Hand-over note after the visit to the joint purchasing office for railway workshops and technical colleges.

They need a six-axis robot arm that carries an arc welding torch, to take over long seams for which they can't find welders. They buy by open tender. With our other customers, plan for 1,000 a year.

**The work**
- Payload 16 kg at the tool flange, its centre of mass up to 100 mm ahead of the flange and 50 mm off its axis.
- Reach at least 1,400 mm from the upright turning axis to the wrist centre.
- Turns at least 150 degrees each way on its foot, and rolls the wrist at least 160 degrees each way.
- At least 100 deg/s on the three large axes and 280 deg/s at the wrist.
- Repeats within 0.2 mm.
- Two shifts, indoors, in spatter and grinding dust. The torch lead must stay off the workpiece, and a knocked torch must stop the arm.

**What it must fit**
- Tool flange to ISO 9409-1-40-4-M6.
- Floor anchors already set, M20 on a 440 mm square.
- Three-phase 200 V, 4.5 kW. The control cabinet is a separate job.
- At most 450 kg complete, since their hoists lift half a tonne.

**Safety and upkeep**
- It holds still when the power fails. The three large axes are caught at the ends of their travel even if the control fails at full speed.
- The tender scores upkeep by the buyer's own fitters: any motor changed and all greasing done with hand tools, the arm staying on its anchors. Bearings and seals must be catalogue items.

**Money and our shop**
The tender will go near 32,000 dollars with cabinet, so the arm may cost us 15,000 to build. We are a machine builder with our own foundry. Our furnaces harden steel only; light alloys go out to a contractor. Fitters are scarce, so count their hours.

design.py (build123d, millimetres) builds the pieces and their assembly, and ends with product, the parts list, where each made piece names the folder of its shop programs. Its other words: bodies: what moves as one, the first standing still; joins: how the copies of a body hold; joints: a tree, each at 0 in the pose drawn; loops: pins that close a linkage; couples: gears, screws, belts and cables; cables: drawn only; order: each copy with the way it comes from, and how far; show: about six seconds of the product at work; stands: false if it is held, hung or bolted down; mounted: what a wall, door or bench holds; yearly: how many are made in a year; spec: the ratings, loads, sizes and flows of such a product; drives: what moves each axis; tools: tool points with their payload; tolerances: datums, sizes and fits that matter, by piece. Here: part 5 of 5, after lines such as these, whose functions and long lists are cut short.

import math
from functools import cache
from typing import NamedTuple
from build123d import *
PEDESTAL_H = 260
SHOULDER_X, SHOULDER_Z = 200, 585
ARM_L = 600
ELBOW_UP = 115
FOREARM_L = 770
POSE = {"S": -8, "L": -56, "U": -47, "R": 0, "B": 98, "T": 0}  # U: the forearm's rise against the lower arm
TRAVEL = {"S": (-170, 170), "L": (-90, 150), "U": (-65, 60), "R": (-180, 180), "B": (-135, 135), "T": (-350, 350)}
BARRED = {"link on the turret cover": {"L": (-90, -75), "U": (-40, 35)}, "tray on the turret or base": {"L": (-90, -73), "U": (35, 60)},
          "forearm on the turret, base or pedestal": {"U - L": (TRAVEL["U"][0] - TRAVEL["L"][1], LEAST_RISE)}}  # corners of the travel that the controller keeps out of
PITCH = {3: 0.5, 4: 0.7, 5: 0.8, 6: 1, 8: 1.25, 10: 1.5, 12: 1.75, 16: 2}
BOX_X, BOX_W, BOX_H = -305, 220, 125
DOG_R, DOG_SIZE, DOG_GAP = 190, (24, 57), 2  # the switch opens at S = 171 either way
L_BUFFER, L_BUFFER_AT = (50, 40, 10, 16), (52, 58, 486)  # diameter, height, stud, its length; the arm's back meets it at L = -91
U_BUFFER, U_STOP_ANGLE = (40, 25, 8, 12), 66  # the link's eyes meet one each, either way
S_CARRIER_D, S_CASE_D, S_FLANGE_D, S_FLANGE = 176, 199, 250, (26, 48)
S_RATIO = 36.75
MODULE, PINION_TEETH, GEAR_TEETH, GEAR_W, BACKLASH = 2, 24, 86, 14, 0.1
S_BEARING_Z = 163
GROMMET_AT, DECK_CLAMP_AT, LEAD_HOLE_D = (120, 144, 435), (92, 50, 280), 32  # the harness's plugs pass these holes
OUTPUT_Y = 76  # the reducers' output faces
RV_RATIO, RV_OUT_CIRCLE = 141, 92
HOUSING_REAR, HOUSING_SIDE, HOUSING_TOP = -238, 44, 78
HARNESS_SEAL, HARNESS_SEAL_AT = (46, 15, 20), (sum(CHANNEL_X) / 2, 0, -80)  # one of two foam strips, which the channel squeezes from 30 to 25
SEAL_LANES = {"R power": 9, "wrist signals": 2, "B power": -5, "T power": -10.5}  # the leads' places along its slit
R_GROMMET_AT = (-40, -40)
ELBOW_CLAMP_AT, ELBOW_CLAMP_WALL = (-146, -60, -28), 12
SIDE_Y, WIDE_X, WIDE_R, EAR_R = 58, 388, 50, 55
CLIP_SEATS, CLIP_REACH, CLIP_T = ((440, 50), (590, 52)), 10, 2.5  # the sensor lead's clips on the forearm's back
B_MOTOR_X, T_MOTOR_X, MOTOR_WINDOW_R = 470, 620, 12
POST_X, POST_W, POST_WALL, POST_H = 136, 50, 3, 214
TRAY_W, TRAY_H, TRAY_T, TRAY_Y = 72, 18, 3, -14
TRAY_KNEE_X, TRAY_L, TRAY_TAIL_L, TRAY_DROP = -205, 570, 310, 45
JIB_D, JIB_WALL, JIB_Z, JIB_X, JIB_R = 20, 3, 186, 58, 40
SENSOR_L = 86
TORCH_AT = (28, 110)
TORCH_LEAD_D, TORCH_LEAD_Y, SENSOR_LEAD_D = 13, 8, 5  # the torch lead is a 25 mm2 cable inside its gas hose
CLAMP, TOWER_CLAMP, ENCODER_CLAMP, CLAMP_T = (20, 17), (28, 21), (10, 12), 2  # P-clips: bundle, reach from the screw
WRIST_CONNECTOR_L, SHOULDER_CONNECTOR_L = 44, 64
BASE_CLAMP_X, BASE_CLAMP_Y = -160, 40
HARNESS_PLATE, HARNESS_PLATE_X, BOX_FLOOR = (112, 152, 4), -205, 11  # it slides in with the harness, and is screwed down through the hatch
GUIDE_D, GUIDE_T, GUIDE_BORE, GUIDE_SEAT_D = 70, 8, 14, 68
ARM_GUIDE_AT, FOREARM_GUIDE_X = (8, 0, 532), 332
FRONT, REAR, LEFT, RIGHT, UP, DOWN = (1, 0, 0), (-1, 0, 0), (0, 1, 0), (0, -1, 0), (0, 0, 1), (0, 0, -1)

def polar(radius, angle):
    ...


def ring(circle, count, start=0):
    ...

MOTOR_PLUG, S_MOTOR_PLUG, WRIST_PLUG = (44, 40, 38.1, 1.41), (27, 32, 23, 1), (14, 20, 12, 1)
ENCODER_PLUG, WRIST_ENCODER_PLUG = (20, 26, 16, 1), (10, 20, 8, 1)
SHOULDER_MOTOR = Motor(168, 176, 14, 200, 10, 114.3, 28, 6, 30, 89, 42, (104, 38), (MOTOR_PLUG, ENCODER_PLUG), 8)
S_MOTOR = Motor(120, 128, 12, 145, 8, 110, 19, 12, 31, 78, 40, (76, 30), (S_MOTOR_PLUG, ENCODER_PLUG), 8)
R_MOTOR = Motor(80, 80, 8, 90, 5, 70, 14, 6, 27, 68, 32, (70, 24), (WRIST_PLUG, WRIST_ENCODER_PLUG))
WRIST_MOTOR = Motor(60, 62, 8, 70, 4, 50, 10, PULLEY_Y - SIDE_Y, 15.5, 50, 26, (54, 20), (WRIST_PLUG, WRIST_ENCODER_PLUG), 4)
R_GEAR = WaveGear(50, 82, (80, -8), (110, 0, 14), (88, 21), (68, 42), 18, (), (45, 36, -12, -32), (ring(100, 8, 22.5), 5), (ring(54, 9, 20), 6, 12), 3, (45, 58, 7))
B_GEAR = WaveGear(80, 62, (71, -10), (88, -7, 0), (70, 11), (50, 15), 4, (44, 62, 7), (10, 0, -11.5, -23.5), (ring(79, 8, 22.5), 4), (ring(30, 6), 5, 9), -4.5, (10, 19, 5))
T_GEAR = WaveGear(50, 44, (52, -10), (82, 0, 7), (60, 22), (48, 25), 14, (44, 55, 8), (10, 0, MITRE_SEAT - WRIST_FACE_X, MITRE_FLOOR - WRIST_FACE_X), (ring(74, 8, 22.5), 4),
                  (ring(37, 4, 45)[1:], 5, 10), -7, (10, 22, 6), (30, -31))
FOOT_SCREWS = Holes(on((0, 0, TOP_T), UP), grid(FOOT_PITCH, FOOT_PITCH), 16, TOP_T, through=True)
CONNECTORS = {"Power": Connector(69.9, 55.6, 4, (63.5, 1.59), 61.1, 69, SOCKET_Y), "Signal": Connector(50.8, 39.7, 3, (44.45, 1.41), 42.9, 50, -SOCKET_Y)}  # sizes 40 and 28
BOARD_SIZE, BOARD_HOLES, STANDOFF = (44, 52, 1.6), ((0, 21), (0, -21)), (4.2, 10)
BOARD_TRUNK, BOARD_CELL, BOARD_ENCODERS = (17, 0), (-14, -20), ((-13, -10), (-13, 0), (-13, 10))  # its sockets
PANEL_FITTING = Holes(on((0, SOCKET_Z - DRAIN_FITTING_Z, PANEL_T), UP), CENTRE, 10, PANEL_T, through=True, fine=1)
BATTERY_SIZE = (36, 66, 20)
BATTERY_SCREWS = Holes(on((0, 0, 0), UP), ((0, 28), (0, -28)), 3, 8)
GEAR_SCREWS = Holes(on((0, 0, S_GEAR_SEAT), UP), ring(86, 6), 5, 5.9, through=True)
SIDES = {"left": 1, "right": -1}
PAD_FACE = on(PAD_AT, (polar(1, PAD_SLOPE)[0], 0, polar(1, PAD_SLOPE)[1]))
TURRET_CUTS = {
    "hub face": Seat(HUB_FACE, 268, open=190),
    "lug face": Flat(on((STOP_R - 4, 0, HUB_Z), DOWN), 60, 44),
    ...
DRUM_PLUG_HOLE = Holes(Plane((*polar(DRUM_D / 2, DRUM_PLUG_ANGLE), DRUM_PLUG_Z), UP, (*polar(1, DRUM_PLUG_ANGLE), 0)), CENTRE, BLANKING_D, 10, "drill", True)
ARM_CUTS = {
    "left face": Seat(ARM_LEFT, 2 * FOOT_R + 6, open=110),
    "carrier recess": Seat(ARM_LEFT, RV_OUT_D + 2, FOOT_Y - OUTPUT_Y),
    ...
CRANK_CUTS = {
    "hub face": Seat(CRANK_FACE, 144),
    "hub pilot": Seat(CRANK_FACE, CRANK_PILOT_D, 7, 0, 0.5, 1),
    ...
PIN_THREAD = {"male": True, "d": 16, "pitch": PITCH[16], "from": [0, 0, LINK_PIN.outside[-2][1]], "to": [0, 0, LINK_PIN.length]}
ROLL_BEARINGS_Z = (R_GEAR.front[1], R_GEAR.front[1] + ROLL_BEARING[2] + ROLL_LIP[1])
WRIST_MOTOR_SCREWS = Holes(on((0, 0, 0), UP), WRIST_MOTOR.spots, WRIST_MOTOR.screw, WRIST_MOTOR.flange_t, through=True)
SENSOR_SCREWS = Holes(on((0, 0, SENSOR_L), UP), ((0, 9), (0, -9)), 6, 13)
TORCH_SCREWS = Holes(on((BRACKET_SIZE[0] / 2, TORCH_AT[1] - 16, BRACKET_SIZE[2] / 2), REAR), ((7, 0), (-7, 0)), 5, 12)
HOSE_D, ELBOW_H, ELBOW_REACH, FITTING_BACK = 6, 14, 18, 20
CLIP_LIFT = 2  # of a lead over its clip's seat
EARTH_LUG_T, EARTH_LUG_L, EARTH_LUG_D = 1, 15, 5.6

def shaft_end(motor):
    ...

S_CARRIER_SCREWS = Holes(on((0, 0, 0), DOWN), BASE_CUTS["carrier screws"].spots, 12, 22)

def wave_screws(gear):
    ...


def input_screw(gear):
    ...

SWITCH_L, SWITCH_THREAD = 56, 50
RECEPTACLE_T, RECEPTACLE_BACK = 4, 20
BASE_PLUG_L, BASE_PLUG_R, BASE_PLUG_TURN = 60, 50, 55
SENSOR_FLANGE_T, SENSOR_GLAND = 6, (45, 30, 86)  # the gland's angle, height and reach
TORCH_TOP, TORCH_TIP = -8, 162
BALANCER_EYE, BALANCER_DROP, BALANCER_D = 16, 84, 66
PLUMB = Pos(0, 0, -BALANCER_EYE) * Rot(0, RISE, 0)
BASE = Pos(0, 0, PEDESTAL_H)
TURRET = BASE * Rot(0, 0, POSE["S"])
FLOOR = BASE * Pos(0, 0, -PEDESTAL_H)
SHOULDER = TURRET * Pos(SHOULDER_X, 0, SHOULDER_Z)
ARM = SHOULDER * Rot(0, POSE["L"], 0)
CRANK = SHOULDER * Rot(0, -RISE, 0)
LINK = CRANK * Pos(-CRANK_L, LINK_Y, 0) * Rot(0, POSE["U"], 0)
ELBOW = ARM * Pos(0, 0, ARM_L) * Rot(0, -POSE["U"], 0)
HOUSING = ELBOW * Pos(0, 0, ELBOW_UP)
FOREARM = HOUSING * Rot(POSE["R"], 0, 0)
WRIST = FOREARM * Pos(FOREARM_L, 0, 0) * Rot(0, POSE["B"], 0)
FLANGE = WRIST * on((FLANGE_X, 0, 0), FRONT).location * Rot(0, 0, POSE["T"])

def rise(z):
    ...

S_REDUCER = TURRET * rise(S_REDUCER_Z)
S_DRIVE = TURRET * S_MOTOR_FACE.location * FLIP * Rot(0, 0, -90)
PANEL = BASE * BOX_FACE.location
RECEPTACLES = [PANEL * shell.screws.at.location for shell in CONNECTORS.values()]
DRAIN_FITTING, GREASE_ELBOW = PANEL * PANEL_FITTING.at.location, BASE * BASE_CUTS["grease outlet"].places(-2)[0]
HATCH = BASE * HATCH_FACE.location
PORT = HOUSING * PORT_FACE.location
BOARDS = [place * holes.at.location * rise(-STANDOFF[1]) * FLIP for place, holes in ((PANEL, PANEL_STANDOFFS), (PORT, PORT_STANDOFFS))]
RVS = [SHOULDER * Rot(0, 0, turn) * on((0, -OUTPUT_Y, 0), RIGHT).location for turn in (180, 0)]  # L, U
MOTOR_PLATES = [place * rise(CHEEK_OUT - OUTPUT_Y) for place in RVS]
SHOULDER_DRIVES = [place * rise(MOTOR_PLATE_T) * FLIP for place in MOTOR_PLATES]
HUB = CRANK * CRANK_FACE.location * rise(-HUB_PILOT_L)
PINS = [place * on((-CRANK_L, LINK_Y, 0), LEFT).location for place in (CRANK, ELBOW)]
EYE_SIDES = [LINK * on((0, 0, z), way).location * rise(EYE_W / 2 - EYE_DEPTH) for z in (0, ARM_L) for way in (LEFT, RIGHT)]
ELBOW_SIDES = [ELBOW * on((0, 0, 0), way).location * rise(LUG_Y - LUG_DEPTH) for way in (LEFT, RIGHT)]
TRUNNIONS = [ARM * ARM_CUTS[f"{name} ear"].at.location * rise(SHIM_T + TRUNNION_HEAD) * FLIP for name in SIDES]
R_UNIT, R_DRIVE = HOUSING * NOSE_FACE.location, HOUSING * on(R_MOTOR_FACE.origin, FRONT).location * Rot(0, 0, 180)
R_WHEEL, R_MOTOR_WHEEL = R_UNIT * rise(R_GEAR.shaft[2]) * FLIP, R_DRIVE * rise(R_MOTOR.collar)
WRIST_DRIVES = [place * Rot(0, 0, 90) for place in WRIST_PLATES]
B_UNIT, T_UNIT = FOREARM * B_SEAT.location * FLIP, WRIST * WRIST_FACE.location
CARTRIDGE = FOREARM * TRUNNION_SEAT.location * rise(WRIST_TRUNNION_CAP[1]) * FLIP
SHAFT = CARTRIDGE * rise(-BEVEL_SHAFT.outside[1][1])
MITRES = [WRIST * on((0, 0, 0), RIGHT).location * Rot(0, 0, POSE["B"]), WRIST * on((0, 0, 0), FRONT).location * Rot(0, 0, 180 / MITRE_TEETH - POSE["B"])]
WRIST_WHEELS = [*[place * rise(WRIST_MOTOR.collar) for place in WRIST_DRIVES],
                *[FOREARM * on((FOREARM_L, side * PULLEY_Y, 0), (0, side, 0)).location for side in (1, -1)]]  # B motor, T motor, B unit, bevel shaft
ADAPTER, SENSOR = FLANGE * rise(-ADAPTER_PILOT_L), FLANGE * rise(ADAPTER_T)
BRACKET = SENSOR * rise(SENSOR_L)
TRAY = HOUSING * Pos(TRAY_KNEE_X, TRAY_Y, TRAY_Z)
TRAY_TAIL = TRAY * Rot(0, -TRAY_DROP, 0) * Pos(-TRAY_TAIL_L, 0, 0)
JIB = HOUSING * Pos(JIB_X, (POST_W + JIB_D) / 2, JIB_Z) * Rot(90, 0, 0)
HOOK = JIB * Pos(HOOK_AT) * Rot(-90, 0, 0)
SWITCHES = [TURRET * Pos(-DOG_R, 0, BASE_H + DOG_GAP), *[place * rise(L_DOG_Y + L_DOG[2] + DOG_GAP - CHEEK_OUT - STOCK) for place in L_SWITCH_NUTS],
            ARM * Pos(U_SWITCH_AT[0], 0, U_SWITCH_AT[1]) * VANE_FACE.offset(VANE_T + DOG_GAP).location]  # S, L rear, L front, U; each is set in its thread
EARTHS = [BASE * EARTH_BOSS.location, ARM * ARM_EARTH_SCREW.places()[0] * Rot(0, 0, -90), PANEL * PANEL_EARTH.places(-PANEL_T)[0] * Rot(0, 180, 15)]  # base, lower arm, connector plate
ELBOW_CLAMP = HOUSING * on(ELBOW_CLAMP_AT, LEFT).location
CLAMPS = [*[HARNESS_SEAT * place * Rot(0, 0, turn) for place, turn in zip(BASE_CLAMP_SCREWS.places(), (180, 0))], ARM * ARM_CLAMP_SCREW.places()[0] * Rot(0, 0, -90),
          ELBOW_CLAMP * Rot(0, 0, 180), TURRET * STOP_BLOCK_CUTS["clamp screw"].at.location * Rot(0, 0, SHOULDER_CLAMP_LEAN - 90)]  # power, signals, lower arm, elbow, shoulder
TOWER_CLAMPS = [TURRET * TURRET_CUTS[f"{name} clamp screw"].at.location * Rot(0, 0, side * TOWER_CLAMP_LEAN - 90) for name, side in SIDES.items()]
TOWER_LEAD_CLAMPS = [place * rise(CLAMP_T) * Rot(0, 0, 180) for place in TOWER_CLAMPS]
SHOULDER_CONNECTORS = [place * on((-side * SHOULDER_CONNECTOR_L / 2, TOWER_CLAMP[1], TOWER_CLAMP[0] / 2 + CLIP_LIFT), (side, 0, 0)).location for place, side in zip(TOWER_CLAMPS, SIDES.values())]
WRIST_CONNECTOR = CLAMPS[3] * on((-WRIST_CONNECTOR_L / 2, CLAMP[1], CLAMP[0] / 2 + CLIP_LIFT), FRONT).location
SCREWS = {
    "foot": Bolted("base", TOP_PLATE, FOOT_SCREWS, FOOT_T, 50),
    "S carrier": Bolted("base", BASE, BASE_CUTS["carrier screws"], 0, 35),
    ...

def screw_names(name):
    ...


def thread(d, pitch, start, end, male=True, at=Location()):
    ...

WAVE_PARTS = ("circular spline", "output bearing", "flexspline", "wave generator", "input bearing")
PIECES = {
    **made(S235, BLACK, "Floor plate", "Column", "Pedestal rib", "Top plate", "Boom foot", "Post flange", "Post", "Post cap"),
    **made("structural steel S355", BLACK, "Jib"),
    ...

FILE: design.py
THREADS = {
    "Link pin": [PIN_THREAD],
    "Turret": [listed for name in ("switch hole", "left switch hole", "right switch hole") for listed in TURRET_CUTS[name].threads()],
    "Lower arm": ARM_CUTS["drain port"].threads(),
    "Crank": CRANK_CUTS["drain port"].threads(),
    "Drain plug": [thread(10, 1, 0, -8)],
    "S reducer carrier": S_CARRIER_SCREWS.threads(),
    "S reducer sleeve": GEAR_SCREWS.threads(),
    "Wrist motor stator": WRIST_MOTOR_SCREWS.threads(),
    "B wave generator": input_screw(B_GEAR).threads(),
    "T wave generator": input_screw(T_GEAR).threads(),
    "Connector plate": PANEL_FITTING.threads(),
    "Drain fitting": [thread(10, 1, 0, -8)],
    "Grease elbow": [thread(6, 1, 0, -5.5)],
    **{f"{axis} buffer": [thread(stud, PITCH[stud], 0, -length)] for axis, (_, _, stud, length) in zip("LU", (L_BUFFER, U_BUFFER))},
    "Battery": BATTERY_SCREWS.threads(),
    "Collision sensor": SENSOR_SCREWS.threads(),
    "Torch": TORCH_SCREWS.threads(),
    **{f"{name} {part}": [thread(*shell.thread, 10, 24, part == "receptacle")] for name, shell in CONNECTORS.items() for part in ("receptacle", "plug")},
    **{f"{name} plug": [thread(*size[2:], 0, -0.4 * size[0])] for name, size in (
        ("Motor", MOTOR_PLUG), ("S motor", S_MOTOR_PLUG), ("Encoder", ENCODER_PLUG), ("Wrist", WRIST_PLUG), ("Wrist encoder", WRIST_ENCODER_PLUG))},
    "Overtravel switch": [thread(12, 1, 0, SWITCH_THREAD)],
    "Switch nut": [thread(12, 1, 0, 4, False)],
    "Grease nipple": [thread(6, 1, 0, -5.5)],
    "Balancer": [thread(6, 1, 10, JIB_D + 8)],
    **{f"{axis} flexspline": wave_screws(gear).threads() for axis, gear in zip("RBT", (R_GEAR, B_GEAR, T_GEAR))},
}
for kind, motor in (("S", S_MOTOR), ("Shoulder", SHOULDER_MOTOR), ("R", R_MOTOR), ("Wrist", WRIST_MOTOR)):
    for k, part in enumerate(("brake", "encoder")):
        THREADS[f"{kind} motor {part}"] = [thread(*motor.plugs[k][2:], 0, -0.45 * motor.plugs[k][0], False, motor.socket(k))]
    if motor.end_screw:
        THREADS[f"{kind} motor rotor"] = shaft_end(motor).threads()
for piece_name, listed in THREADS.items():
    PIECES[piece_name]["threads"] = listed


# ================================================================ bodies and joints
def each(piece, *numbers):
    return [f"{piece}-{n}" for n in numbers]


def one(*pieces, n=1):
    return [f"{piece}-{n}" for piece in pieces]


def motor_case(kind, n=1):
    return one(f"{kind} motor stator", f"{kind} motor brake", f"{kind} motor encoder", n=n)


def shoulder_case(n):
    return one("Shoulder reducer case", "Shoulder seal", "Shoulder O ring", n=n) + each("Shoulder main bearing", 2 * n - 1, 2 * n)


def pin_set(n):
    return one("Link pin", "Link spacer", "Preload ring", "Pin washer", "Pin locknut", n=n) + each("Link bearing inner", 2 * n - 1, 2 * n)


BODIES = {
    "base": one("Base", "S reducer carrier"),
    "turret": [*one("Turret", "Turret seal", "Turret cover", "Rear cover", "Stop pad", "S reducer case", "Gear bearing outer", "Tube seal"), *each("S main bearing", 1, 2),
               *one("Stop block", "L buffer", "Deck clamp", "S motor plug"), *each("Tower clamp", 1, 2), *each("Encoder plug", 1, 2, 3),
               *each("Shoulder connector", 1, 2), *each("Encoder lead clamp", 2, 3), "Harness clamp-5", *one("Blanking plug", "Switch guard"),
               *each("Side cover", 1, 2), *each("Turret grommet", 1, 2), *each("Overtravel switch", 1, 2, 3), *each("Switch nut", 1, 2, 3), *each("Motor plate", 1, 2), *each("Motor plug", 1, 2),
               *each("Grease nipple", 1, 2, 3), *each("Warning plate", 1, 2), *each("Pad bush", 1, 2), *motor_case("S"), *motor_case("Shoulder", 1), *motor_case("Shoulder", 2), *shoulder_case(1), *shoulder_case(2)],
    "S input": one("S reducer sleeve", "Centre gear", "Gear bearing inner"),
    "S rotor": one("S motor rotor", "Pinion", "Pinion washer"),
    "L rotor": one("Shoulder motor rotor", "Shoulder input gear"),
    "U rotor": one("Shoulder motor rotor", "Shoulder input gear", n=2),
    "lower arm": [*one("Lower arm", "Shoulder reducer carrier", "Crank bearing outer", "Centring plug", "Drain plug", "Switch bracket"),
                  "Overtravel switch-4", *each("Switch nut", 4, 5), *each("Switch dog", 1, 2), "Harness clamp-3",
                  "Harness guide-1", *one("Earth lug", "Earth washer", n=2), *each("U buffer", 1, 2),
                  *each("Elbow trunnion", 1, 2), *each("Elbow bearing inner", 1, 2), *each("Trunnion shim", 1, 2), *each("Grease nipple", 4, 5)],
    "crank": [*one("Crank", "Crank hub", "Crank bearing inner", "Switch vane"), *one("Shoulder reducer carrier", "Drain plug", n=2), *each("Crank dowel", 1, 2), *pin_set(1)],
    "link": ["Link-1", *each("Link bearing outer", 1, 2, 3, 4), *each("Link seal", 1, 2, 3, 4), *each("Grease nipple", 6, 7)],
    "upper arm": [*one("Elbow housing", "Housing cover", "Housing grommet", "Harness seal", "Belt case", "Belt case shim", "R belt", "R circular spline"), *motor_case("R"),
                  *one("Roll housing", "Roll seal"), "Harness seal-2", "Blanking plug-2", *each("Roll bearing outer", 1, 2), "Grease nipple-9",
                  *one("Wrist plug", "Wrist encoder plug", "Belt case lid", "Wrist connector", "Encoder lead clamp"), "Harness clamp-4", "Belt case shim-2",
                  *one("Boom foot", "Post flange", "Post", "Post cap", "Tray", "Tray tail", "Strut", "Jib", "Balancer", "Balancer nut"), *each("Tube plug", 1, 2),
                  *each("Elbow bearing outer", 1, 2), *each("Elbow seal", 1, 2), "Encoder board-2", *each("Standoff", 3, 4), *each("Strut washer", 1, 2), *each("Torch lead clip", 1, 2, 3), *pin_set(2)],
    "R input": [*one("R wave generator", "Roll pulley"), "Set screw-2", *each("R input bearing", 1, 2)],
    "R rotor": one("R motor rotor", "Roll motor pulley", "Set screw"),
    "forearm": [*one("Forearm", "R flexspline", "B belt", "T belt", "B circular spline", "B output bearing", "Wrist trunnion", "Wrist bearing inner"), *each("Belt cover", 1, 2),
                *each("Wrist motor plate", 1, 2), *motor_case("Wrist", 1), *motor_case("Wrist", 2), *each("Shaft bearing outer", 1, 2), *each("Sensor lead clip", 1, 2),
                *each("Wrist plug", 2, 3), *each("Wrist encoder plug", 2, 3), *one("Roll guard tube", "Shaft seal"), "Harness guide-2",
                *one("Roll shaft", "Roll shim", "Forearm dowel"), *each("Roll bearing inner", 1, 2), *each("Forearm washer", *range(1, 9))],
    "B rotor": one("Wrist motor rotor", "Wrist pulley", "Pulley washer"),
    "T rotor": one("Wrist motor rotor", "Wrist pulley", "Pulley washer", n=2),
    "B input": ["B wave generator-1", *each("B input bearing", 1, 2), *one("Wrist pulley", "Pulley washer", n=3)],
    "T input": [*one("Bevel shaft", "Mitre gear", "Mitre washer"), *each("Key", 1, 2), *each("Shaft bearing inner", 1, 2), *one("Wrist pulley", "Pulley washer", n=4)],
    "wrist": [*one("Wrist body", "B flexspline", "Clamp ring", "Wrist bearing outer", "T circular spline", "T output bearing", "Nose cap", "Flange seal"), *each("Wrist dowel", 1, 2), "Grease nipple-8"],
    "T generator": ["T wave generator-1", *one("Mitre gear", "Mitre washer", n=2), *each("T input bearing", 1, 2)],
    "flange": one("Tool flange", "T flexspline", "Tool adapter", "Collision sensor", "Torch bracket", "Torch") + each("Tool dowel", 1, 2) + each("Bracket washer", 1, 2) + each("Torch washer", 1, 2)
              + each("Bracket dowel", 1, 2, 3, 4),
}
for set_name, bolted in SCREWS.items():
    BODIES[bolted.body] += screw_names(set_name)


def spot(frame, *point):
    return [round(v, 4) for v in (frame * Pos(*point)).position]


def way(frame, direction=UP):
    return [round(v, 7) for v in (frame * Pos(*direction)).position - frame.position]


def hinge(name, parent, child, frame, axis=UP):
    joint = {"name": name, "type": "hinge", "on": parent, "moves": child, "at": spot(frame, 0, 0, 0), "axis": way(frame, axis)}
    return joint | {"range": [end - POSE[name] for end in TRAVEL[name]]} if name in TRAVEL else joint


# The controller also keeps out of the barred corners of L and U, and keeps the torch off the forearm at the ends of B.
JOINTS = [
    hinge("S", "base", "turret", S_REDUCER * rise(S_FLANGE[1])),
    hinge("L", "turret", "lower arm", SHOULDER, LEFT),
    hinge("U", "lower arm", "upper arm", ELBOW, RIGHT),
    hinge("R", "upper arm", "forearm", R_UNIT * rise(ROLL_BEARINGS_Z[1])),
    hinge("B", "forearm", "wrist", WRIST, LEFT),
    hinge("T", "wrist", "flange", FLANGE),
    hinge("crank", "turret", "crank", SHOULDER * Pos(0, OUTPUT_Y, 0), RIGHT),
    hinge("link pin", "crank", "link", PINS[0]),
    hinge("S input", "turret", "S input", TURRET * rise(S_BEARING_Z)),
    hinge("S rotor", "turret", "S rotor", S_DRIVE, DOWN),
    hinge("L rotor", "turret", "L rotor", SHOULDER_DRIVES[0]),
    hinge("U rotor", "turret", "U rotor", SHOULDER_DRIVES[1]),
    hinge("R input", "upper arm", "R input", R_UNIT),
    hinge("R rotor", "upper arm", "R rotor", R_DRIVE),
    hinge("B input", "forearm", "B input", WRIST_WHEELS[2]),
    hinge("B rotor", "forearm", "B rotor", WRIST_DRIVES[0]),
    hinge("T generator", "wrist", "T generator", T_UNIT),
    hinge("T input", "wrist", "T input", WRIST_WHEELS[3]),
    hinge("T rotor", "forearm", "T rotor", WRIST_DRIVES[1]),
]
COUPLES = [
    {"follows": "S input", "drive": "S", "ratio": S_RATIO, "between": ["S reducer sleeve-1", "S reducer carrier-1"], "unit": True},
    {"follows": "S rotor", "drive": "S input", "ratio": -GEAR_TEETH / PINION_TEETH, "between": ["Pinion-1", "Centre gear-1"]},
    {"follows": "L rotor", "drive": "L", "ratio": RV_RATIO, "between": ["Shoulder input gear-1", "Shoulder reducer carrier-1"], "unit": True},
    {"follows": "U rotor", "drive": "crank", "ratio": RV_RATIO, "between": ["Shoulder input gear-2", "Shoulder reducer carrier-2"], "unit": True},
    {"follows": "R input", "drive": "R", "ratio": -R_GEAR.ratio, "between": ["R wave generator-1", "R flexspline-1"], "unit": True},
    {"follows": "R rotor", "drive": "R input", "between": ["Roll motor pulley-1", "Roll pulley-1"], "belt": "R belt-1"},
    {"follows": "B input", "drive": "B", "ratio": -B_GEAR.ratio, "between": ["B wave generator-1", "B flexspline-1"], "unit": True},
    {"follows": "B rotor", "drive": "B input", "between": ["Wrist pulley-1", "Wrist pulley-3"], "belt": "B belt-1"},
    {"follows": "T generator", "drive": "T", "ratio": -T_GEAR.ratio, "between": ["T wave generator-1", "T flexspline-1"], "unit": True},
    {"follows": "T input", "drive": "T generator", "ratio": -1, "between": ["Mitre gear-1", "Mitre gear-2"]},
    {"follows": "T rotor", "drive": "T input", "between": ["Wrist pulley-2", "Wrist pulley-4"], "belt": "T belt-1"},
]
# Covers, connector plate, motor flanges and reducer seats are bedded in liquid gasket, which is no piece here
JOINS = [
    *[[a, b, "weld"] for a, b in (("Column-1", "Floor plate-1"), ("Top plate-1", "Column-1"), ("Post-1", "Post flange-1"), ("Post cap-1", "Post-1"), ("Jib-1", "Post-1"),
                                  ("Tray-1", "Post cap-1"), ("Tray tail-1", "Tray-1"), ("Strut-1", "Tray tail-1"))],  # MIG fillets
    *[[rib, other, "weld"] for rib in each("Pedestal rib", 1, 2, 3, 4) for other in one("Column", "Floor plate", "Top plate")],
    *[[a, b, "press"] for a, b in (
        ("Base dowel-1", "Top plate-1"), ("Base dowel-2", "Top plate-1"), ("Tool dowel-1", "Tool adapter-1"), ("Tool dowel-2", "Tool adapter-1"),
        ("Standoff-1", "Connector plate-1"), ("Standoff-2", "Connector plate-1"), ("Standoff-3", "Housing cover-1"), ("Standoff-4", "Housing cover-1"),
        ("Tube plug-1", "Jib-1"), ("Tube plug-2", "Jib-1"), ("Tube seal-1", "Turret-1"), *[(part, "Turret-1") for part in each("Turret grommet", 1, 2)], ("Housing grommet-1", "Elbow housing-1"),
        ("Harness seal-1", "Elbow housing-1"), ("Harness seal-2", "Elbow housing-1"), ("Gear bearing inner-1", "S reducer sleeve-1"), ("Crank bearing outer-1", "Lower arm-1"),
        ("Wrist bearing inner-1", "Wrist trunnion-1"), ("Shaft seal-1", "Wrist trunnion-1"), ("Flange seal-1", "Nose cap-1"),
        ("S output seal-1", "Base-1"), ("Roll seal-1", "Roll housing-1"), ("Blanking plug-2", "Elbow housing-1"), ("Blanking plug-1", "Turret-1"),
        ("Centring plug-1", "Lower arm-1"), ("Harness guide-1", "Lower arm-1"), ("Harness guide-2", "Forearm-1"))],
    *[[f"{part}-{n}", seat, "press"] for n in (1, 2) for part, seat in (("Tube bush", "Guard tube-1"), ("Wrist dowel", "Wrist body-1"), ("Crank dowel", "Crank hub-1"))],
    # The buffers are bonded to the slider only, which lies in the trough with them: in a stroke the trailing one leaves its abutment.
    *[[part, "Stop slider-1", "glue"] for part in each("Stop buffer", 1, 2)],
    ["Stop slider-1", "Base-1", "rests"],
    ["Wrist connector-1", "Harness clamp-4", "clamp"],
    *[[*one("Shoulder connector", "Tower clamp", n=n), "clamp"] for n in (1, 2)],
    *[[*one("Warning plate", "Motor plate", n=n), "glue"] for n in (1, 2)],
    *[[part, "Link-1", "press"] for n in (1, 2, 3, 4) for part in one("Link bearing outer", "Link seal", n=n)],
    *[[part, "Elbow housing-1", "press"] for n in (1, 2) for part in one("Elbow bearing outer", "Elbow seal", n=n)],
    *[[part, "Roll shaft-1", "press"] for part in (*each("Roll bearing inner", 1, 2), "Forearm dowel-1")],
    *[[part, "Torch bracket-1", "press"] for part in each("Bracket dowel", 1, 2, 3, 4)],
    *[[f"Shaft bearing outer-{n}", "Wrist trunnion-1", "press"] for n in (1, 2)],
]


# ================================================================ order of assembly
def put(names, frame=None, direction=UP, travel=100):
    step = {"put": [names] if isinstance(names, str) else names}
    return step if frame is None else step | {"from": way(frame, direction), "travel": travel}


def tighten(name):
    s = SCREWS[name]
    return put(screw_names(name), s.frame * s.holes.at.location, UP, s.length + 5)


def steer(names, frame, *moves):
    """Pieces that reach their places round a corner."""
    return {"put": names, "path": [way(frame, move) for move in moves]}


def group(name, *steps):
    return {"group": name, "steps": list(steps)}


def rings(name, n=1):
    return one(f"{name} bearing inner", f"{name} bearing outer", n=n)


def wave_parts(axis):
    return one(*[f"{axis} {part}" for part in WAVE_PARTS if f"{axis} {part}" in PIECES]) + [f"{axis} input bearing-2"]


def plugged_motor(kind, n, frame, plugs):
    return [put(motor_case(kind, n) + one(f"{kind} motor rotor", n=n)), put(plugs, frame, UP, 15)]


def shoulder_steps(axis, n):
    side, plate_at, drive = RVS[n - 1], MOTOR_PLATES[n - 1], SHOULDER_DRIVES[n - 1]
    return [
        put(shoulder_case(n) + [f"Shoulder reducer carrier-{n}"], side), tighten(f"{axis} case"), tighten(f"{axis} carrier"),
        group(f"{axis} plate", put(f"Motor plate-{n}"), put(f"Grease nipple-{n + 1}", plate_at, LEFT, 20), put(f"Warning plate-{n}", plate_at, UP, 20)),
        put(f"@{axis} plate", side), tighten(f"{axis} plate"),
        group(f"{axis} motor", *plugged_motor("Shoulder", n, drive, [f"Motor plug-{n}", f"Encoder plug-{n + 1}"]), put(f"Shoulder input gear-{n}", drive), tighten(f"{axis} input")),
        put(f"@{axis} motor", side), tighten(f"{axis} motor"),
    ]


def wrist_drive_steps(axis, n):
    drive = WRIST_DRIVES[n - 1]
    return [
        group(f"{axis} motor", *plugged_motor("Wrist", n, drive, one("Wrist plug", "Wrist encoder plug", n=n + 1)), put(f"Wrist motor plate-{n}", drive), tighten(f"{axis} motor")),
        put(f"@{axis} motor", drive, UP, 130), put(each("Wrist pulley", n, n + 2), drive, UP, 30), put(f"{axis} belt-1", drive, UP, 30), tighten(f"{axis} plate"),
        put(each("Pulley washer", n, n + 2), drive, UP, 30), tighten(f"{axis} motor pulley"), tighten(f"{axis} pulley"),
        put(f"Belt cover-{n}", drive), tighten(f"{list(SIDES)[n - 1]} belt cover"),
    ]


def eye_steps(*sides):
    return [put(names, EYE_SIDES[n - 1]) for n in sides for names in (rings("Link", n), f"Link seal-{n}")]


def earth_steps(name, n, travel):
    return [put(f"Earth lug-{n}", EARTHS[n - 1], UP, travel), put(f"Earth washer-{n}", EARTHS[n - 1], UP, travel), tighten(name)]


def mitre_steps(n):
    return [put(f"Mitre gear-{n}", MITRES[n - 1], DOWN), put(f"Mitre washer-{n}", MITRES[n - 1], DOWN, 20), tighten(f"mitre gear {n}")]


def pin_steps(n):
    return [put(f"Link pin-{n}", PINS[n - 1], DOWN, 130), put(f"Pin washer-{n}", PINS[n - 1], UP, 35), put(f"Pin locknut-{n}", PINS[n - 1], UP, 30)]


ORDER = [
    put("Floor plate-1"), put("Column-1", BASE), put(each("Pedestal rib", 1, 2, 3, 4), BASE, UP, 250), put("Top plate-1", BASE), put(each("Base dowel", 1, 2), BASE),
    group("S reducer", put(one("S reducer case", "S reducer carrier", "S reducer sleeve") + each("S main bearing", 1, 2)),
          put("Centre gear-1", TURRET), tighten("centre gear"), put(rings("Gear"), TURRET)),
    group("base and turret",
          put("Turret-1"), put("Turret seal-1", TURRET, DOWN), put("Tube seal-1", TURRET, DOWN), put("Blanking plug-1", TURRET * DRUM_PLUG_HOLE.at.location),
          put(["Grease nipple-1", *screw_names("S vent")], TURRET, UP, 130),
          put("@S reducer", TURRET, DOWN), tighten("S case"),
          group("S stop", put("Stop slider-1"), put("Stop buffer-1", BASE, LEFT), put("Stop buffer-2", BASE, RIGHT)),
          group("base", put("Base-1"), put("S output seal-1", BASE), put("@S stop", BASE), put("Grease elbow-1", GREASE_ELBOW)),
          put("@base", BASE, DOWN, 150), tighten("S carrier"), put("Guard tube-1", BASE, DOWN, 200), tighten("guard tube"),
          put("Tube bush-1", BASE, DOWN), put("Tube bush-2", BASE, UP, 130)),
    put("@base and turret", BASE), *[steer([name], BASE, (0, 0, 55), (x, y, 0)) for name, (x, y) in zip(screw_names("foot"), FOOT_SCREWS.spots)],
    group("S motor", *plugged_motor("S", 1, S_DRIVE, one("S motor plug", "Encoder plug")), put("Pinion-1", S_DRIVE), put("Pinion washer-1", S_DRIVE), tighten("pinion")),
    put("@S motor", TURRET, UP, 200), tighten("S motor"),
    group("crank", put("Crank-1"), put("Switch vane-1", CRANK, LEFT), tighten("vane"), put("Drain plug-2", CRANK, DOWN, 20)),
    group("U switch", put("Switch bracket-1"), put("Overtravel switch-4", ARM, LEFT), put("Switch nut-4", ARM, RIGHT), put("Switch nut-5", ARM, LEFT)),
    group("lower arm", put("Lower arm-1"), put("Centring plug-1", ARM, LEFT), put("Drain plug-1", ARM, REAR, 20), put(each("U buffer", 1, 2), ARM, REAR),
          put("Switch dog-1", ARM, LEFT), tighten("left dog"), put("Switch dog-2", ARM, RIGHT), tighten("right dog"),
          put("Harness guide-1", ARM, UP, 130), put("Harness clamp-3", ARM, REAR, 160), tighten("arm clamp"), *earth_steps("arm earth", 2, 160),
          put("@crank", ARM, (-0.9, 0, -0.44), 320), put(rings("Crank"), HUB), put("Crank hub-1", HUB), put(each("Crank dowel", 1, 2), HUB), tighten("crank hub"),
          put("@U switch", ARM, REAR, 260), put(screw_names("switch bracket"), ARM, REAR, 160)),
    put("@lower arm", TURRET, UP, 300),
    group("L stop", put("Stop block-1"), put("L buffer-1", TURRET)),
    put("@L stop", TURRET, REAR, 150), tighten("stop block"), *shoulder_steps("L", 1), *shoulder_steps("U", 2),
    *[put(f"{part}-{n}", SWITCHES[n - 1], UP, 45) for n in (2, 3) for part in ("Overtravel switch", "Switch nut")],
    group("R reducer", put(wave_parts("R")), put("Roll pulley-1", R_WHEEL), put("Set screw-2", R_WHEEL, FRONT, 20)),
    group("roll head", put("Roll housing-1"), put(rings("Roll", 2), R_UNIT), put("Roll seal-1", R_UNIT), put("Roll shaft-1", R_UNIT), put(rings("Roll", 1), R_UNIT, DOWN),
          put("Roll shim-1", R_UNIT, DOWN), put("Forearm dowel-1", R_UNIT, UP, 20), put("Grease nipple-9", R_UNIT, FRONT, 20), tighten("roll vent")),
    group("R motor", *plugged_motor("R", 1, R_DRIVE, one("Wrist plug", "Wrist encoder plug")), put("Roll motor pulley-1", R_DRIVE), put("Set screw-1", R_DRIVE, FRONT, 20)),
    group("elbow board", put("Housing cover-1"), put(each("Standoff", 3, 4), PORT), put("Encoder board-2", BOARDS[1]), tighten("elbow board")),
    group("wrist connector", put("Harness clamp-4"), put("Wrist connector-1", WRIST_CONNECTOR)),
    group("elbow", put("Elbow housing-1"), *[step for n, side in enumerate(ELBOW_SIDES, 1) for step in (put(rings("Elbow", n), side), put(f"Elbow seal-{n}", side))],
          put("Housing grommet-1", HOUSING, LEFT), put("Blanking plug-2", HOUSING, RIGHT), *[put(f"Harness seal-{n}", HOUSING, DOWN, 110) for n in (1, 2)],  # beside the leads, which have no step here
          *[steer([name], HOUSING, (0, 20, 0), (-19, 0, 10), (0, 130, 0)) for name in ("@wrist connector", "Encoder lead clamp-1")], tighten("elbow clamp"),
          put("R belt-1", HOUSING, LEFT, 120), put("@R reducer", R_UNIT), tighten("R case"), put("@roll head", R_UNIT), put(screw_names("roll housing"), R_UNIT, UP, 110), tighten("roll shaft"),
          put("Roll guard tube-1", R_UNIT, UP, 140), tighten("roll guard tube"), put("Belt case-1", HOUSING, LEFT),
          put("@elbow board", PORT, UP, 60), tighten("housing cover"), steer(["@R motor"], HOUSING, (-30, 0, 0), (0, 120, 0)), tighten("R motor"),
          put("Belt case shim-1", HOUSING, DOWN, 160), put("Belt case shim-2", HOUSING, UP, 80), tighten("belt case"), put("Belt case lid-1", HOUSING, LEFT), tighten("belt case lid")),
    put("@elbow", HOUSING, UP, 150),
    *[step for n, name in enumerate(SIDES, 1) for step in (
        put(f"Trunnion shim-{n}", TRUNNIONS[n - 1], DOWN), put(f"Elbow trunnion-{n}", TRUNNIONS[n - 1], DOWN), tighten(f"{name} trunnion"), put(f"Grease nipple-{n + 3}", TRUNNIONS[n - 1], DOWN, 20))],
    group("link", put("Link-1"), *eye_steps(2, 4), put(each("Preload ring", 1, 2), LINK, LEFT), *eye_steps(1, 3), put(each("Link spacer", 1, 2), LINK, LEFT),
          put(each("Grease nipple", 6, 7), LINK, REAR, 20)),
    put("@link", HOUSING, REAR, 150), *pin_steps(1), *pin_steps(2),
    group("bevel cartridge", put("Wrist trunnion-1"), put(rings("Wrist"), CARTRIDGE), put("Shaft seal-1", CARTRIDGE), put(rings("Shaft", 1), CARTRIDGE, DOWN), put(rings("Shaft", 2), CARTRIDGE),
          put("Bevel shaft-1", CARTRIDGE, DOWN), put(each("Key", 1, 2), SHAFT, FRONT, 20), *mitre_steps(1)),
    group("T reducer", put(wave_parts("T")), *mitre_steps(2), put("Tool flange-1", FLANGE), tighten("tool flange")),
    group("wrist body", put("Wrist body-1"), put(each("Wrist dowel", 1, 2), WRIST, LEFT, 20), put("Grease nipple-8", WRIST, UP, 20), tighten("wrist vent")),
    group("nose cap", put("Nose cap-1"), put("Flange seal-1", T_UNIT)),
    group("forearm", put("Forearm-1"), put("Harness guide-2", FOREARM, REAR, 270)),
    put("@forearm", FOREARM, FRONT),
    *[steer(names[2 * k:2 * k + 2], R_UNIT, (0, 0, 150), (*polar(30, 90 * k), 0), (0, 0, FOREARM_L)) for names in (each("Forearm washer", *range(1, 9)), screw_names("forearm")) for k in range(4)],
    put("@wrist body", FOREARM, FRONT, 150), put(wave_parts("B"), FOREARM, LEFT), tighten("B case"), put("Clamp ring-1", FOREARM, RIGHT), tighten("B output"),
    put("@bevel cartridge", FOREARM, RIGHT), tighten("wrist trunnion"), put("@T reducer", T_UNIT), put("@nose cap", T_UNIT), tighten("nose cap"),
    *wrist_drive_steps("B", 1), *wrist_drive_steps("T", 2),
    group("harness plate", put("Harness plate-1"), put(each("Harness clamp", 1, 2), BASE), tighten("base clamps")),
    group("panel", put("Connector plate-1"), put(each("Standoff", 1, 2), PANEL), put("Drain fitting-1", PANEL), put(one("Power receptacle", "Signal receptacle"), PANEL),
          tighten("Power receptacle"), tighten("Signal receptacle"), tighten("earth stud"), *[put(name, EARTHS[2], UP, 30) for name in ("Earth lug-3", "Earth washer-3", "Earth nut-1")],
          put("Encoder board-1", BOARDS[0]), tighten("base board")),
    put("@harness plate", BASE, REAR, 170), *earth_steps("earth", 1, 100),
    put("@panel", PANEL), tighten("panel"), put(screw_names("harness plate"), BASE, UP, BOX_H), put(one("Power plug", "Signal plug"), PANEL),
    group("hatch", put("Battery hatch-1"), put("Battery-1", HATCH, DOWN), tighten("battery")),
    put("@hatch", HATCH, UP, 40), tighten("hatch"),
    *[steer(names, TURRET, (0, 0, 80), (300, 0, 0)) for names in (["Deck clamp-1"], screw_names("deck clamp"))],
    steer(["Harness clamp-5"], TURRET, (0, -10, 0), (-100, 0, -40)), tighten("shoulder clamp"),
    *[steer(names, TURRET, (0, 0, 60), (-320, 0, 0)) for names in (["Turret cover-1"], screw_names("turret cover"))],
    steer(["Overtravel switch-1"], TURRET, (0, 0, 46), (-70, 0, 0)), steer(["Switch nut-1"], TURRET, (0, 0, 20), (-70, 0, 0)), put("Rear cover-1", TURRET, REAR), tighten("rear cover"),
    *[step for n, name in enumerate(SIDES, 1) for step in (
        group(f"{name} connector", put(f"Tower clamp-{n}"), put(f"Shoulder connector-{n}", SHOULDER_CONNECTORS[n - 1])),
        put(f"@{name} connector", TOWER_CLAMPS[n - 1]), put(f"Encoder lead clamp-{n + 1}", TOWER_CLAMPS[n - 1]), tighten(f"{name} tower clamp"),
        put(f"Turret grommet-{n}", TURRET, UP, 30), put(f"Side cover-{n}", TOWER_CLAMPS[n - 1]), tighten(f"{name} side cover"))],
    put("Switch guard-1", TURRET, LEFT), tighten("switch guard"),
    put("Stop pad-1", TURRET * PAD_FACE.location), put(each("Pad bush", 1, 2), TURRET * PAD_FACE.location, UP, 30), tighten("stop pad"),
    put("Boom foot-1", HOUSING), tighten("boom foot"),
    group("boom", put("Post flange-1"), put("Post-1", HOUSING), put("Jib-1", HOUSING, LEFT), put("Post cap-1", HOUSING), put("Tray-1", HOUSING, UP, 30),
          put("Tray tail-1", TRAY_TAIL, REAR), put("Strut-1", TRAY_TAIL, DOWN, 30)),
    put("@boom", HOUSING), put(screw_names("post"), HOUSING, UP, POST_H + 60),
    put(each("Torch lead clip", 1, 2), TRAY, UP, 30), tighten("tray clips"), put("Torch lead clip-3", TRAY_TAIL, UP, 30), tighten("tail clip"),
    put(each("Sensor lead clip", 1, 2), FOREARM, UP, 30), tighten("forearm clip 1"), tighten("forearm clip 2"),
    put(each("Strut washer", 1, 2), HOUSING, REAR, 20), tighten("strut"), put("Balancer-1", HOOK, DOWN, 40), put("Balancer nut-1", HOOK, UP, 20), put("Tube plug-1", JIB, REAR, 20), put("Tube plug-2", JIB, FRONT, 20),
    group("adapter", put("Tool adapter-1"), put("Tool dowel-1", FLANGE, DOWN, 20), put("Tool dowel-2", FLANGE, UP, 20)),
    put("@adapter", FLANGE), tighten("adapter"), put("Collision sensor-1", FLANGE), put(screw_names("sensor"), FLANGE, UP, SENSOR_L + 20),

    group("bracket", put("Torch bracket-1"), put(each("Bracket dowel", 1, 2), BRACKET, DOWN, 20), put(each("Bracket dowel", 3, 4), BRACKET, FRONT, 20)),
    put("@bracket", FLANGE), put(each("Bracket washer", 1, 2), FLANGE, UP, 20), tighten("bracket"),
    put("Torch-1", BRACKET, FRONT), put(each("Torch washer", 1, 2), BRACKET, REAR, 20), tighten("torch"),
]


# ================================================================ harness
def run(body, frame, *points):
    return [(body, (frame * Pos(*point)).position) for point in points]


def cable(d, corners_on_way, finish="black rubber", most=60):
    """A cable through (body, point) corners, each rounded as widely as its legs allow. A corner on a joint's axis names both bodies."""
    points = [point for _, point in corners_on_way]
    legs = [b - a for a, b in zip(points, points[1:])]
    turns = [0, *[math.tan(math.radians(a.get_angle(b)) / 2) for a, b in zip(legs, legs[1:])], 0]
    through = [(corners_on_way[0][0], points[0], legs[0])]
    for k in range(1, len(legs)):
        bodies, came, goes = corners_on_way[k][0], legs[k - 1].normalized(), legs[k].normalized()
        before, after = (bodies, bodies) if isinstance(bodies, str) else bodies
        radius = min(most, *[legs[n].length / max(turns[n] + turns[n + 1], 1e-6) for n in (k - 1, k)])
        back = radius * turns[k] if before == after else 0.45 * min(legs[k - 1].length, legs[k].length)
        through += [(before, points[k] - came * back, came), (after, points[k] + goes * back, goes)]
    through.append((corners_on_way[-1][0], points[-1], legs[-1]))
    kept = [through[0], *[b for a, b in zip(through, through[1:-1]) if min((b[1] - a[1]).length, (b[1] - points[-1]).length) > 2], through[-1]]
    return {"d": d, "finish": finish, "through": [[body, [round(v, 2) for v in point], [round(v, 4) for v in leg.normalized()]] for body, point, leg in kept]}


# Each lead's place in the ring that stands in the guard tube, in degrees
LANES = {"T power": 340, "B power": 2, "R power": 24, "wrist signals": 52, "U switch": 79, "L power": 106, "L encoder": 134, "L rear switch": 153,
         "S switch": 171, "S power": 197, "S encoder": 224, "L front switch": 244, "U power": 271, "U encoder": 300, "arm earth": 320}
# The two bundles in the base, and each lead's place in its clamp
POWER_BUNDLE = {**dict(zip(("S power", "L power", "U power"), ring(9.4, 3, 90))), **dict(zip(("R power", "B power", "T power"), ring(14.8, 3, 30)))}
SIGNAL_BUNDLE = {"wrist signals": (0, 0), **dict(zip(("arm earth", "S encoder", "L encoder", "U encoder", "S switch", "L rear switch", "L front switch", "U switch"), ring(14, 8)))}
# Leads that go up a side of the turret: their place in its grommet, and across the small clamp
TOWER_LANES = {"power": ((2.9, 0), 0), "encoder": ((-3.4, 2.3), -2.2), "switch": ((-3.2, -3), 2.7)}
# Leads that go up the arm: their place in its clamps and guide, and across the flat bundle on the axes
ARM_LANES = {"T power": ((-1.6, -4.2), -9.4), "B power": ((3.4, -3), -4.2), "R power": ((4, 2.1), 1), "wrist signals": ((-2.3, 2), 7.8),
             "arm earth": ((2, 7.2), 14.5), "U switch": ((-7, -2.5), 19.5)}
BUNDLE_Y = 14
# The leads through S and R are torsion cables for robots, rated 360 degrees a metre either way. They are clamped at mid-travel, and nothing ties them between their clamps.
S_LOOP_X, S_LOOP_Z = -100, 30 - PEDESTAL_H  # where they drop into the pedestal, and where they turn up to the S axis
R_LOOP_BACK = (62, 56)  # how far behind the elbow's clamps the leads of B and T turn onto the R axis
POWER, SIGNAL, EARTH = "#d2691e plastic", "#2f7d4a plastic", "#9db82e plastic"


def from_receptacle(name, k):
    u, v = (POWER_BUNDLE | SIGNAL_BUNDLE)[name]
    return run("base", RECEPTACLES[k], *[(2.2 * u, -2.2 * v, -RECEPTACLE_BACK - out) for out in (0, 18)])


def from_board(k, body, socket, out):
    return run(body, BOARDS[k], (*socket, BOARD_SIZE[2]), (*socket, out))


def through_clamp(body, frame, clamp, u, v, *stations):
    return run(body, frame, *[(x, clamp[1] + u, clamp[0] / 2 + CLIP_LIFT + v) for x in stations])


def up_the_tube(name, top):
    """From the clamp in the base down into the pedestal, round a hanging loop, and up the S axis through the tube."""
    side, (u, v) = 1 if name in POWER_BUNDLE else -1, (POWER_BUNDLE | SIGNAL_BUNDLE)[name]
    y, z, lane = side * BASE_CLAMP_Y + u, BOX_FLOOR + HARNESS_PLATE[2] + CLIP_LIFT + CLAMP[0] / 2 + v, polar(15, LANES[name])
    x, low = S_LOOP_X + v, S_LOOP_Z - lane[0]
    return (run("base", BASE, (BASE_CLAMP_X - 76, y, z), (BASE_CLAMP_X + 14, y, z), (x, y, z), (x, y, low))
            + run("base", TURRET, (*lane, low)) + run("turret", TURRET, (*lane, 194), (*lane, top)))


def into_plug(body, frame, motor, k, lead):
    return run(body, frame * motor.socket(k), (0, 0, motor.plugs[k][1] + lead), (0, 0, motor.plugs[k][1]))


def out_of_the_tower(n, kind):
    (u, v), (x, y, z) = TOWER_LANES[kind][0], GROMMET_AT
    return run("turret", TURRET, *[(x + u, (1 - 2 * n) * (y + v), z + up) for up in (-20, -2, 22)])


def up_the_tower(n, name):
    """An encoder's or a switch's lead in the left (n = 0) or right side of the turret."""
    side, kind = 1 - 2 * n, name.split()[-1]
    return up_the_tube(name, 228) + through_clamp("turret", TOWER_LEAD_CLAMPS[n], ENCODER_CLAMP, TOWER_LANES[kind][1], 0, 125 * side, -18 * side) + out_of_the_tower(n, kind)


def at_shoulder_connector(n, *stations):
    """The power leads of L (n = 0) and U part here, as their motors' plugs don't pass the guard tube."""
    return run("turret", SHOULDER_CONNECTORS[n], *[(0, 0, z) for z in stations])


def to_the_shoulder(name):
    (u, v), across = ARM_LANES[name]
    x, y, z = DECK_CLAMP_AT[0] + u, DECK_CLAMP_AT[1] + v, DECK_CLAMP_AT[2]
    return (up_the_tube(name, 224) + run("turret", TURRET, (x, y, 234), (x, y, z - 10), (x, y, z + 30), (x + 36, y - 4, z + 115))
            + through_clamp("turret", CLAMPS[4], CLAMP, u, -v, 36, -42) + run(("turret", "lower arm"), ARM, (0, BUNDLE_Y + across, 0)))


def up_the_arm(name):
    u, v = ARM_LANES[name][0]
    return to_the_shoulder(name) + through_clamp("lower arm", CLAMPS[2], CLAMP, v, -u, -18, 30)


def to_the_elbow(name):
    (u, v), across = ARM_LANES[name]
    return (up_the_arm(name) + run("lower arm", ARM * Pos(ARM_GUIDE_AT), (u, v, -20), (u, v, GUIDE_T + 8)) + run(("lower arm", "upper arm"), ELBOW, (0, across, 0))
            + run("upper arm", HOUSING * Pos(HARNESS_SEAL_AT), (SEAL_LANES[name], 0, HARNESS_SEAL[2] / 2)))


def at_wrist_connector(n, *stations):
    """The power leads of B (n = 0) and T part here, so that the R belt can be changed."""
    return run("upper arm", WRIST_CONNECTOR, *[(0, 6 * n - 3, z) for z in stations])


def to_roll_motor(k):
    x, z = R_GROMMET_AT[0] + (3 - 6 * k), R_GROMMET_AT[1]
    return run("upper arm", HOUSING, (x, 10, z), (x, HOUSING_SIDE + 6, z)) + into_plug("upper arm", R_DRIVE, R_MOTOR, k, 35 + 10 * k)


def to_wrist_motor(n, k):
    """From the back of the elbow housing along the R axis, through its guard tube and the guide in the neck to the B motor (n = 0), or over it to the T motor."""
    y, z = 3.2 * (1 - 2 * n), 3.2 * (1 - 2 * k)
    over = [(425, -12 - 7 * k, 37), (515, -22 - 7 * k, 37), (548, -36, 3 * z)] if n else [(B_MOTOR_X - 70, 36, -3 * z)]
    return (run("upper arm", HOUSING, (ELBOW_CLAMP_AT[0] - R_LOOP_BACK[n], y, z)) + run("forearm", FOREARM, (FOREARM_GUIDE_X, y, z), (WIDE_X - 20, y, z), *over)
            + into_plug("forearm", WRIST_DRIVES[n], WRIST_MOTOR, k, 16 + 20 * k))


def to_the_floor(k):
    """A supply cable, from its plug to where it lies on the floor toward the cabinet."""
    mouth = RECEPTACLES[k] * Pos(0, BASE_PLUG_R, BASE_PLUG_L) * Rot(-BASE_PLUG_TURN, 0, 0) * Pos(0, -BASE_PLUG_R, 0)
    return run("base", mouth, (0, 0, 0), (0, 0, 120)) + run("base", FLOOR, (-590, -60 - 70 * k, 14), (-800, -110 - 45 * k, 14))


def over_the_tray(y, d):
    """From the floor behind the base, up to the tray's tail and along the tray."""
    z = TRAY_T + d / 2 + CLIP_LIFT
    return (run("base", FLOOR, (-800, 40 + 2 * y, d / 2 + 1), (-560, 40 + 2 * y, d / 2 + 1), (-640, 70 + y, 500))
            + run("upper arm", TRAY_TAIL, (-50, y, z), (20, y, z), (100, y, z)) + run("upper arm", TRAY, (-8, y, z + 10), (80, y, z), (TRAY_L, y, z)))


# Supply: the cabinet (three-phase 200 V, 4.5 kVA) holds the breaker and fuses, six amplifiers, the brake relays, the 24 V and 5 V supplies and the stop circuit.
# Rails, and what they reach:
#   200 V motor phases, power receptacle: S 7.5 A (23 A peak), L and U 12 A (36 A peak) on 4 x 2 mm2 and the nine 46 A poles;
#     R 2.6 A (8 A peak), B and T 2 A (6 A peak) on 4 x 0.5 mm2 and nine 13 A poles.
#   Protective earth, on the 80 A poles: a 4 mm2 lead each to the connector plate's stud and to the screws in base and lower arm,
#     and the fourth core of each power lead to its motor's frame and so to turret, elbow housing and forearm.
#   24 V brakes, on seven 13 A poles with one return, 3 A in all: a pair in each motor's power lead, switched by the brake relays; without current all six hold.
#   5 V encoders, signal receptacle, 0.9 A: by the board in the base to S, L and U, and by the wrist signal cable and the board in the elbow to R, B and T.
#   3.6 V backup, from the battery pack under the hatch, 0.2 mA: by the base's board and the signal receptacle to all six encoders.
#   24 V stop circuit, signal receptacle, 0.1 A: four overtravel switches; with the collision sensor and the stop buttons on cabinet and pendant they drop the motor contactors.
CABLES = [
    *[cable(26, to_the_floor(k), "#3b3c3f plastic", 130) for k in (0, 1)],
    cable(8, from_receptacle("S power", 0) + up_the_tube("S power", 207) + into_plug("turret", S_DRIVE, S_MOTOR, 0, 13), POWER),
    cable(5, from_board(0, "base", BOARD_ENCODERS[0], 22) + up_the_tube("S encoder", 208) + into_plug("turret", S_DRIVE, S_MOTOR, 1, 20), SIGNAL),
    *[cable(8, from_receptacle(f"{axis} power", 0) + up_the_tube(f"{axis} power", 228) + at_shoulder_connector(n, -86, 0), POWER) for n, axis in enumerate("LU")],
    *[cable(8, at_shoulder_connector(n, SHOULDER_CONNECTOR_L, SHOULDER_CONNECTOR_L + 8) + out_of_the_tower(n, "power") + into_plug("turret", frame, SHOULDER_MOTOR, 0, 30), POWER)
      for n, frame in enumerate(SHOULDER_DRIVES)],
    *[cable(5, from_board(0, "base", BOARD_ENCODERS[n + 1], 22) + up_the_tower(n, f"{axis} encoder") + into_plug("turret", SHOULDER_DRIVES[n], SHOULDER_MOTOR, 1, 96), SIGNAL)
      for n, axis in enumerate("LU")],
    cable(5, from_receptacle("R power", 0) + to_the_elbow("R power") + run("upper arm", HOUSING, (4, 0, -50), (2, -24, -22), (-37, -27, -34)) + to_roll_motor(0), POWER),
    *[cable(5, from_receptacle(f"{axis} power", 0) + to_the_elbow(f"{axis} power")
            + run("upper arm", HOUSING, (-20 - 5 * n, -4, -26 - 4 * n)) + at_wrist_connector(n, -50, 0), POWER)
      for n, axis in enumerate("BT")],
    *[cable(5, at_wrist_connector(n, WRIST_CONNECTOR_L, WRIST_CONNECTOR_L / 2 + R_LOOP_BACK[n]) + to_wrist_motor(n, 0), POWER) for n in (0, 1)],
    cable(8, from_receptacle("wrist signals", 1) + to_the_elbow("wrist signals") + run("upper arm", HOUSING, (-16, 0, -16)) + from_board(1, "upper arm", BOARD_TRUNK, 55)[::-1], SIGNAL),
    cable(5, from_board(1, "upper arm", BOARD_ENCODERS[0], 45) + run("upper arm", HOUSING, (-43, -14, -40)) + to_roll_motor(1), SIGNAL),
    *[cable(5, from_board(1, "upper arm", BOARD_ENCODERS[n + 1], 20 + 3 * n) + run("upper arm", HOUSING, (-150, 10 - 6 * n, -36), (-104 - 6 * n, 4 - 6 * n, -38))
            + through_clamp("upper arm", ELBOW_CLAMP * rise(CLAMP_T), ENCODER_CLAMP, 0, 5 * n - 2.5, 36 - 5 * n, -R_LOOP_BACK[n]) + to_wrist_motor(n, 1), SIGNAL) for n in (0, 1)],
    cable(8, run("base", RECEPTACLES[1], *[(0, -12, -RECEPTACLE_BACK - out) for out in (0, 50)]) + from_board(0, "base", BOARD_TRUNK, 60)[::-1], SIGNAL),
    # The battery's leads lie in a loop that lets the hatch be laid beside the box.
    *[cable(1.6, run("base", HATCH, (u, 20, -BATTERY_SIZE[2]), (u, 20, -32), (u, 76, -28), (32 + u, 76, -24), (32 + u, -70, -24), (u - 6, -70, -32))
            + from_board(0, "base", (BOARD_CELL[0] + u, BOARD_CELL[1]), 16)[::-1], colour) for u, colour in ((1, "#b3261e plastic"), (-1, "black plastic"))],
    cable(4, from_receptacle("S switch", 1) + up_the_tube("S switch", 218) + run("turret", TURRET, (-30, 78, 236), (-DOG_R, 78, 236)) + run("turret", SWITCHES[0], (0, 0, SWITCH_L + 34), (0, 0, SWITCH_L))),
    *[cable(4, from_receptacle(name, 1) + up_the_tower(n, name) + run("turret", TURRET, corner) + run("turret", SWITCHES[n + 1], (0, 0, SWITCH_L + 22), (0, 0, SWITCH_L)))
      for n, (name, corner) in enumerate((("L rear switch", (96, 161, 482)), ("L front switch", (150, -141, 460))))],
    cable(4, from_receptacle("U switch", 1) + to_the_shoulder("U switch") + run("lower arm", ARM, (6, 49.5, 40)) + run("lower arm", SWITCHES[3], (0, 0, SWITCH_L + 12), (0, 0, SWITCH_L))),
    *[cable(4, run("base", RECEPTACLES[0], *[(*pole, -RECEPTACLE_BACK - out) for out in (0, back)]) + run("base", EARTHS[n], *over, *[(EARTH_LUG_L + out, 0, EARTH_LUG_D / 2) for out in (lead, 0)]), EARTH)
      for n, pole, back, over, lead in ((0, (10, -22), 24, [], 50), (2, (-6, -22), 20, [(38, 0, 36)], 21))],
    cable(4, from_receptacle("arm earth", 0) + up_the_arm("arm earth") + run("lower arm", ARM, (30, 16, 150), (24, -8, 188))
          + run("lower arm", EARTHS[1], *[(EARTH_LUG_L + out, 0, EARTH_LUG_D / 2) for out in (78, 0)]), EARTH),
    # The hose that leads the spent grease of S out of the base.
    cable(HOSE_D, run("base", GREASE_ELBOW, *[(-ELBOW_REACH - out, 0, ELBOW_H) for out in (0, 120)]) + run("base", DRAIN_FITTING, *[(0, 0, -FITTING_BACK - out) for out in (28, 0)]), "white plastic", 22),
    # The torch lead hangs from the balancer; the collision sensor's lead is clipped along the forearm, with a spare turn beside it that T winds on.
    cable(TORCH_LEAD_D, over_the_tray(TORCH_LEAD_Y, TORCH_LEAD_D) + run("upper arm", HOUSING, (490, 0, 300), (480, 0, 50), (590, 0, 135)) + run("forearm", FOREARM, (720, 122, 50), (820, 125, -70))
          + run("flange", BRACKET, (*TORCH_AT, TORCH_TOP - 70), (*TORCH_AT, TORCH_TOP)), most=90),
    cable(SENSOR_LEAD_D, over_the_tray(-14, SENSOR_LEAD_D)[:3] + run("upper arm", TRAY_TAIL, (-20, -60, 20), (110, -60, 40)) + run("upper arm", HOUSING, (0, -50, 104), (230, -46, 84))
          + run("forearm", FOREARM, *[(x + u, CLIP_REACH, z + SENSOR_LEAD_D / 2 + CLIP_LIFT) for x, z in CLIP_SEATS for u in (-25, 25)],
                (690, 84, 62), (745, 92, 40), (745, 92, -48), (635, 96, -48), (635, 102, 52), (740, 100, 62), (830, 70, 60), (835, 90, -60))
          + run("flange", SENSOR, *[(*polar(SENSOR_GLAND[2] + out, SENSOR_GLAND[0]), SENSOR_GLAND[1]) for out in (26, 0)])),
    cable(1.2, run("upper arm", HOOK * rise(-JIB_D / 2) * PLUMB, (BALANCER_D / 2 - 3, 0, -BALANCER_DROP - 14)) + run("upper arm", HOUSING, (592, 2, 121)), "steel"),
]


def drive(joint, kind, n, rated, peak, speed):
    return {"joint": joint, "by": one(f"{kind} motor stator", f"{kind} motor rotor", n=n), "rated": rated, "peak": peak, "speed": speed, "brake": True}


def reach(x, y, z, lean=0, roll=0, twist=0):
    """The joint values that bring the wrist centre to a point over the floor, the torch leaning from plumb."""
    out, up, fore = math.hypot(x, y) - SHOULDER_X, z - PEDESTAL_H - SHOULDER_Z, math.hypot(FOREARM_L, ELBOW_UP)
    span, slope = math.hypot(out, up), math.degrees(math.atan2(up, out))
    corner = lambda near, far: math.degrees(math.acos((near ** 2 + span ** 2 - far ** 2) / (2 * near * span)))
    lower, pitch = 90 - slope - corner(ARM_L, fore), slope - corner(fore, ARM_L) - math.degrees(math.atan2(ELBOW_UP, FOREARM_L))
    angles = {"S": math.degrees(math.atan2(y, x)), "L": lower, "U": pitch + lower, "R": roll, "B": 90 + pitch - lean, "T": twist}
    return {name: round(angle - POSE[name], 1) for name, angle in angles.items()}


product = {
    "name": "Six-axis arc welding robot with parallel link, 16 kg",
    "yearly": 1000,
    "pieces": PIECES,
    "bodies": BODIES,
    "joins": JOINS,
    "joints": JOINTS,
    "loops": [{"between": ["link", "upper arm"], "at": spot(PINS[1], 0, 0, 0), "axis": way(PINS[1])}],
    "couples": COUPLES,
    "drives": [
        drive("S", "S", 1, 500, 1400, 120),  # 4.8 N m x 131.7 x 0.8
        drive("L", "Shoulder", 1, 720, 1960, 120),  # 6.4 N m x 141 x 0.8 at 2,820 a minute; the peak is the reducer's
        drive("U", "Shoulder", 2, 720, 1500, 120) | {"with": "L"},  # the same; its amplifier holds the peak to what the link bears, and beyond 45 degrees to 1,000 for the elbow housing
        drive("R", "R", 1, 50, 120, 320),  # 1.3 N m x 80 x 0.5, as the hollow shaft's seals drag
        drive("B", "Wrist", 1, 38, 95, 320),  # 0.64 N m x 80 x 0.75
        drive("T", "Wrist", 2, 21, 44, 500) | {"with": "B"},  # 0.64 N m x 50 x 0.7
    ],
    "tools": [{"on": "Tool flange-1", "at": spot(FLANGE, 0, 0, 0), "payload_kg": 16}],
    "cables": CABLES,
    "order": ORDER,
    "tolerances": {"together": [["Crank", "Crank hub"]]},
    "show": [
        {"move": reach(950, -500, 1250, twist=-40), "seconds": 1.2},
        {"move": reach(1050, -450, 1000, 15, twist=-25), "seconds": 0.6},
        *[{"move": reach(1050, y, 1000, 15, twist=y / 18), "seconds": 0.6, "steady": True} for y in (-225, 0, 225, 450)],
        {"move": reach(800, 800, 1500, 75, 80, 170), "seconds": 1.2},
        {"move": reach(700, 900, 1550, 75, -105, -185), "seconds": 1.2},
        {"move": dict.fromkeys(POSE, 0), "seconds": 1.4},
    ],
    "stands": False,  # anchored to the floor in a fenced cell: crank and link run in the open
    "mounted": ["Floor plate-1"],
    "spec": {"barred": BARRED, "grams": 370000, "volts": 200, "watts": 4500, "mates": [["Tool flange-1", "PCD 40"]]},
}
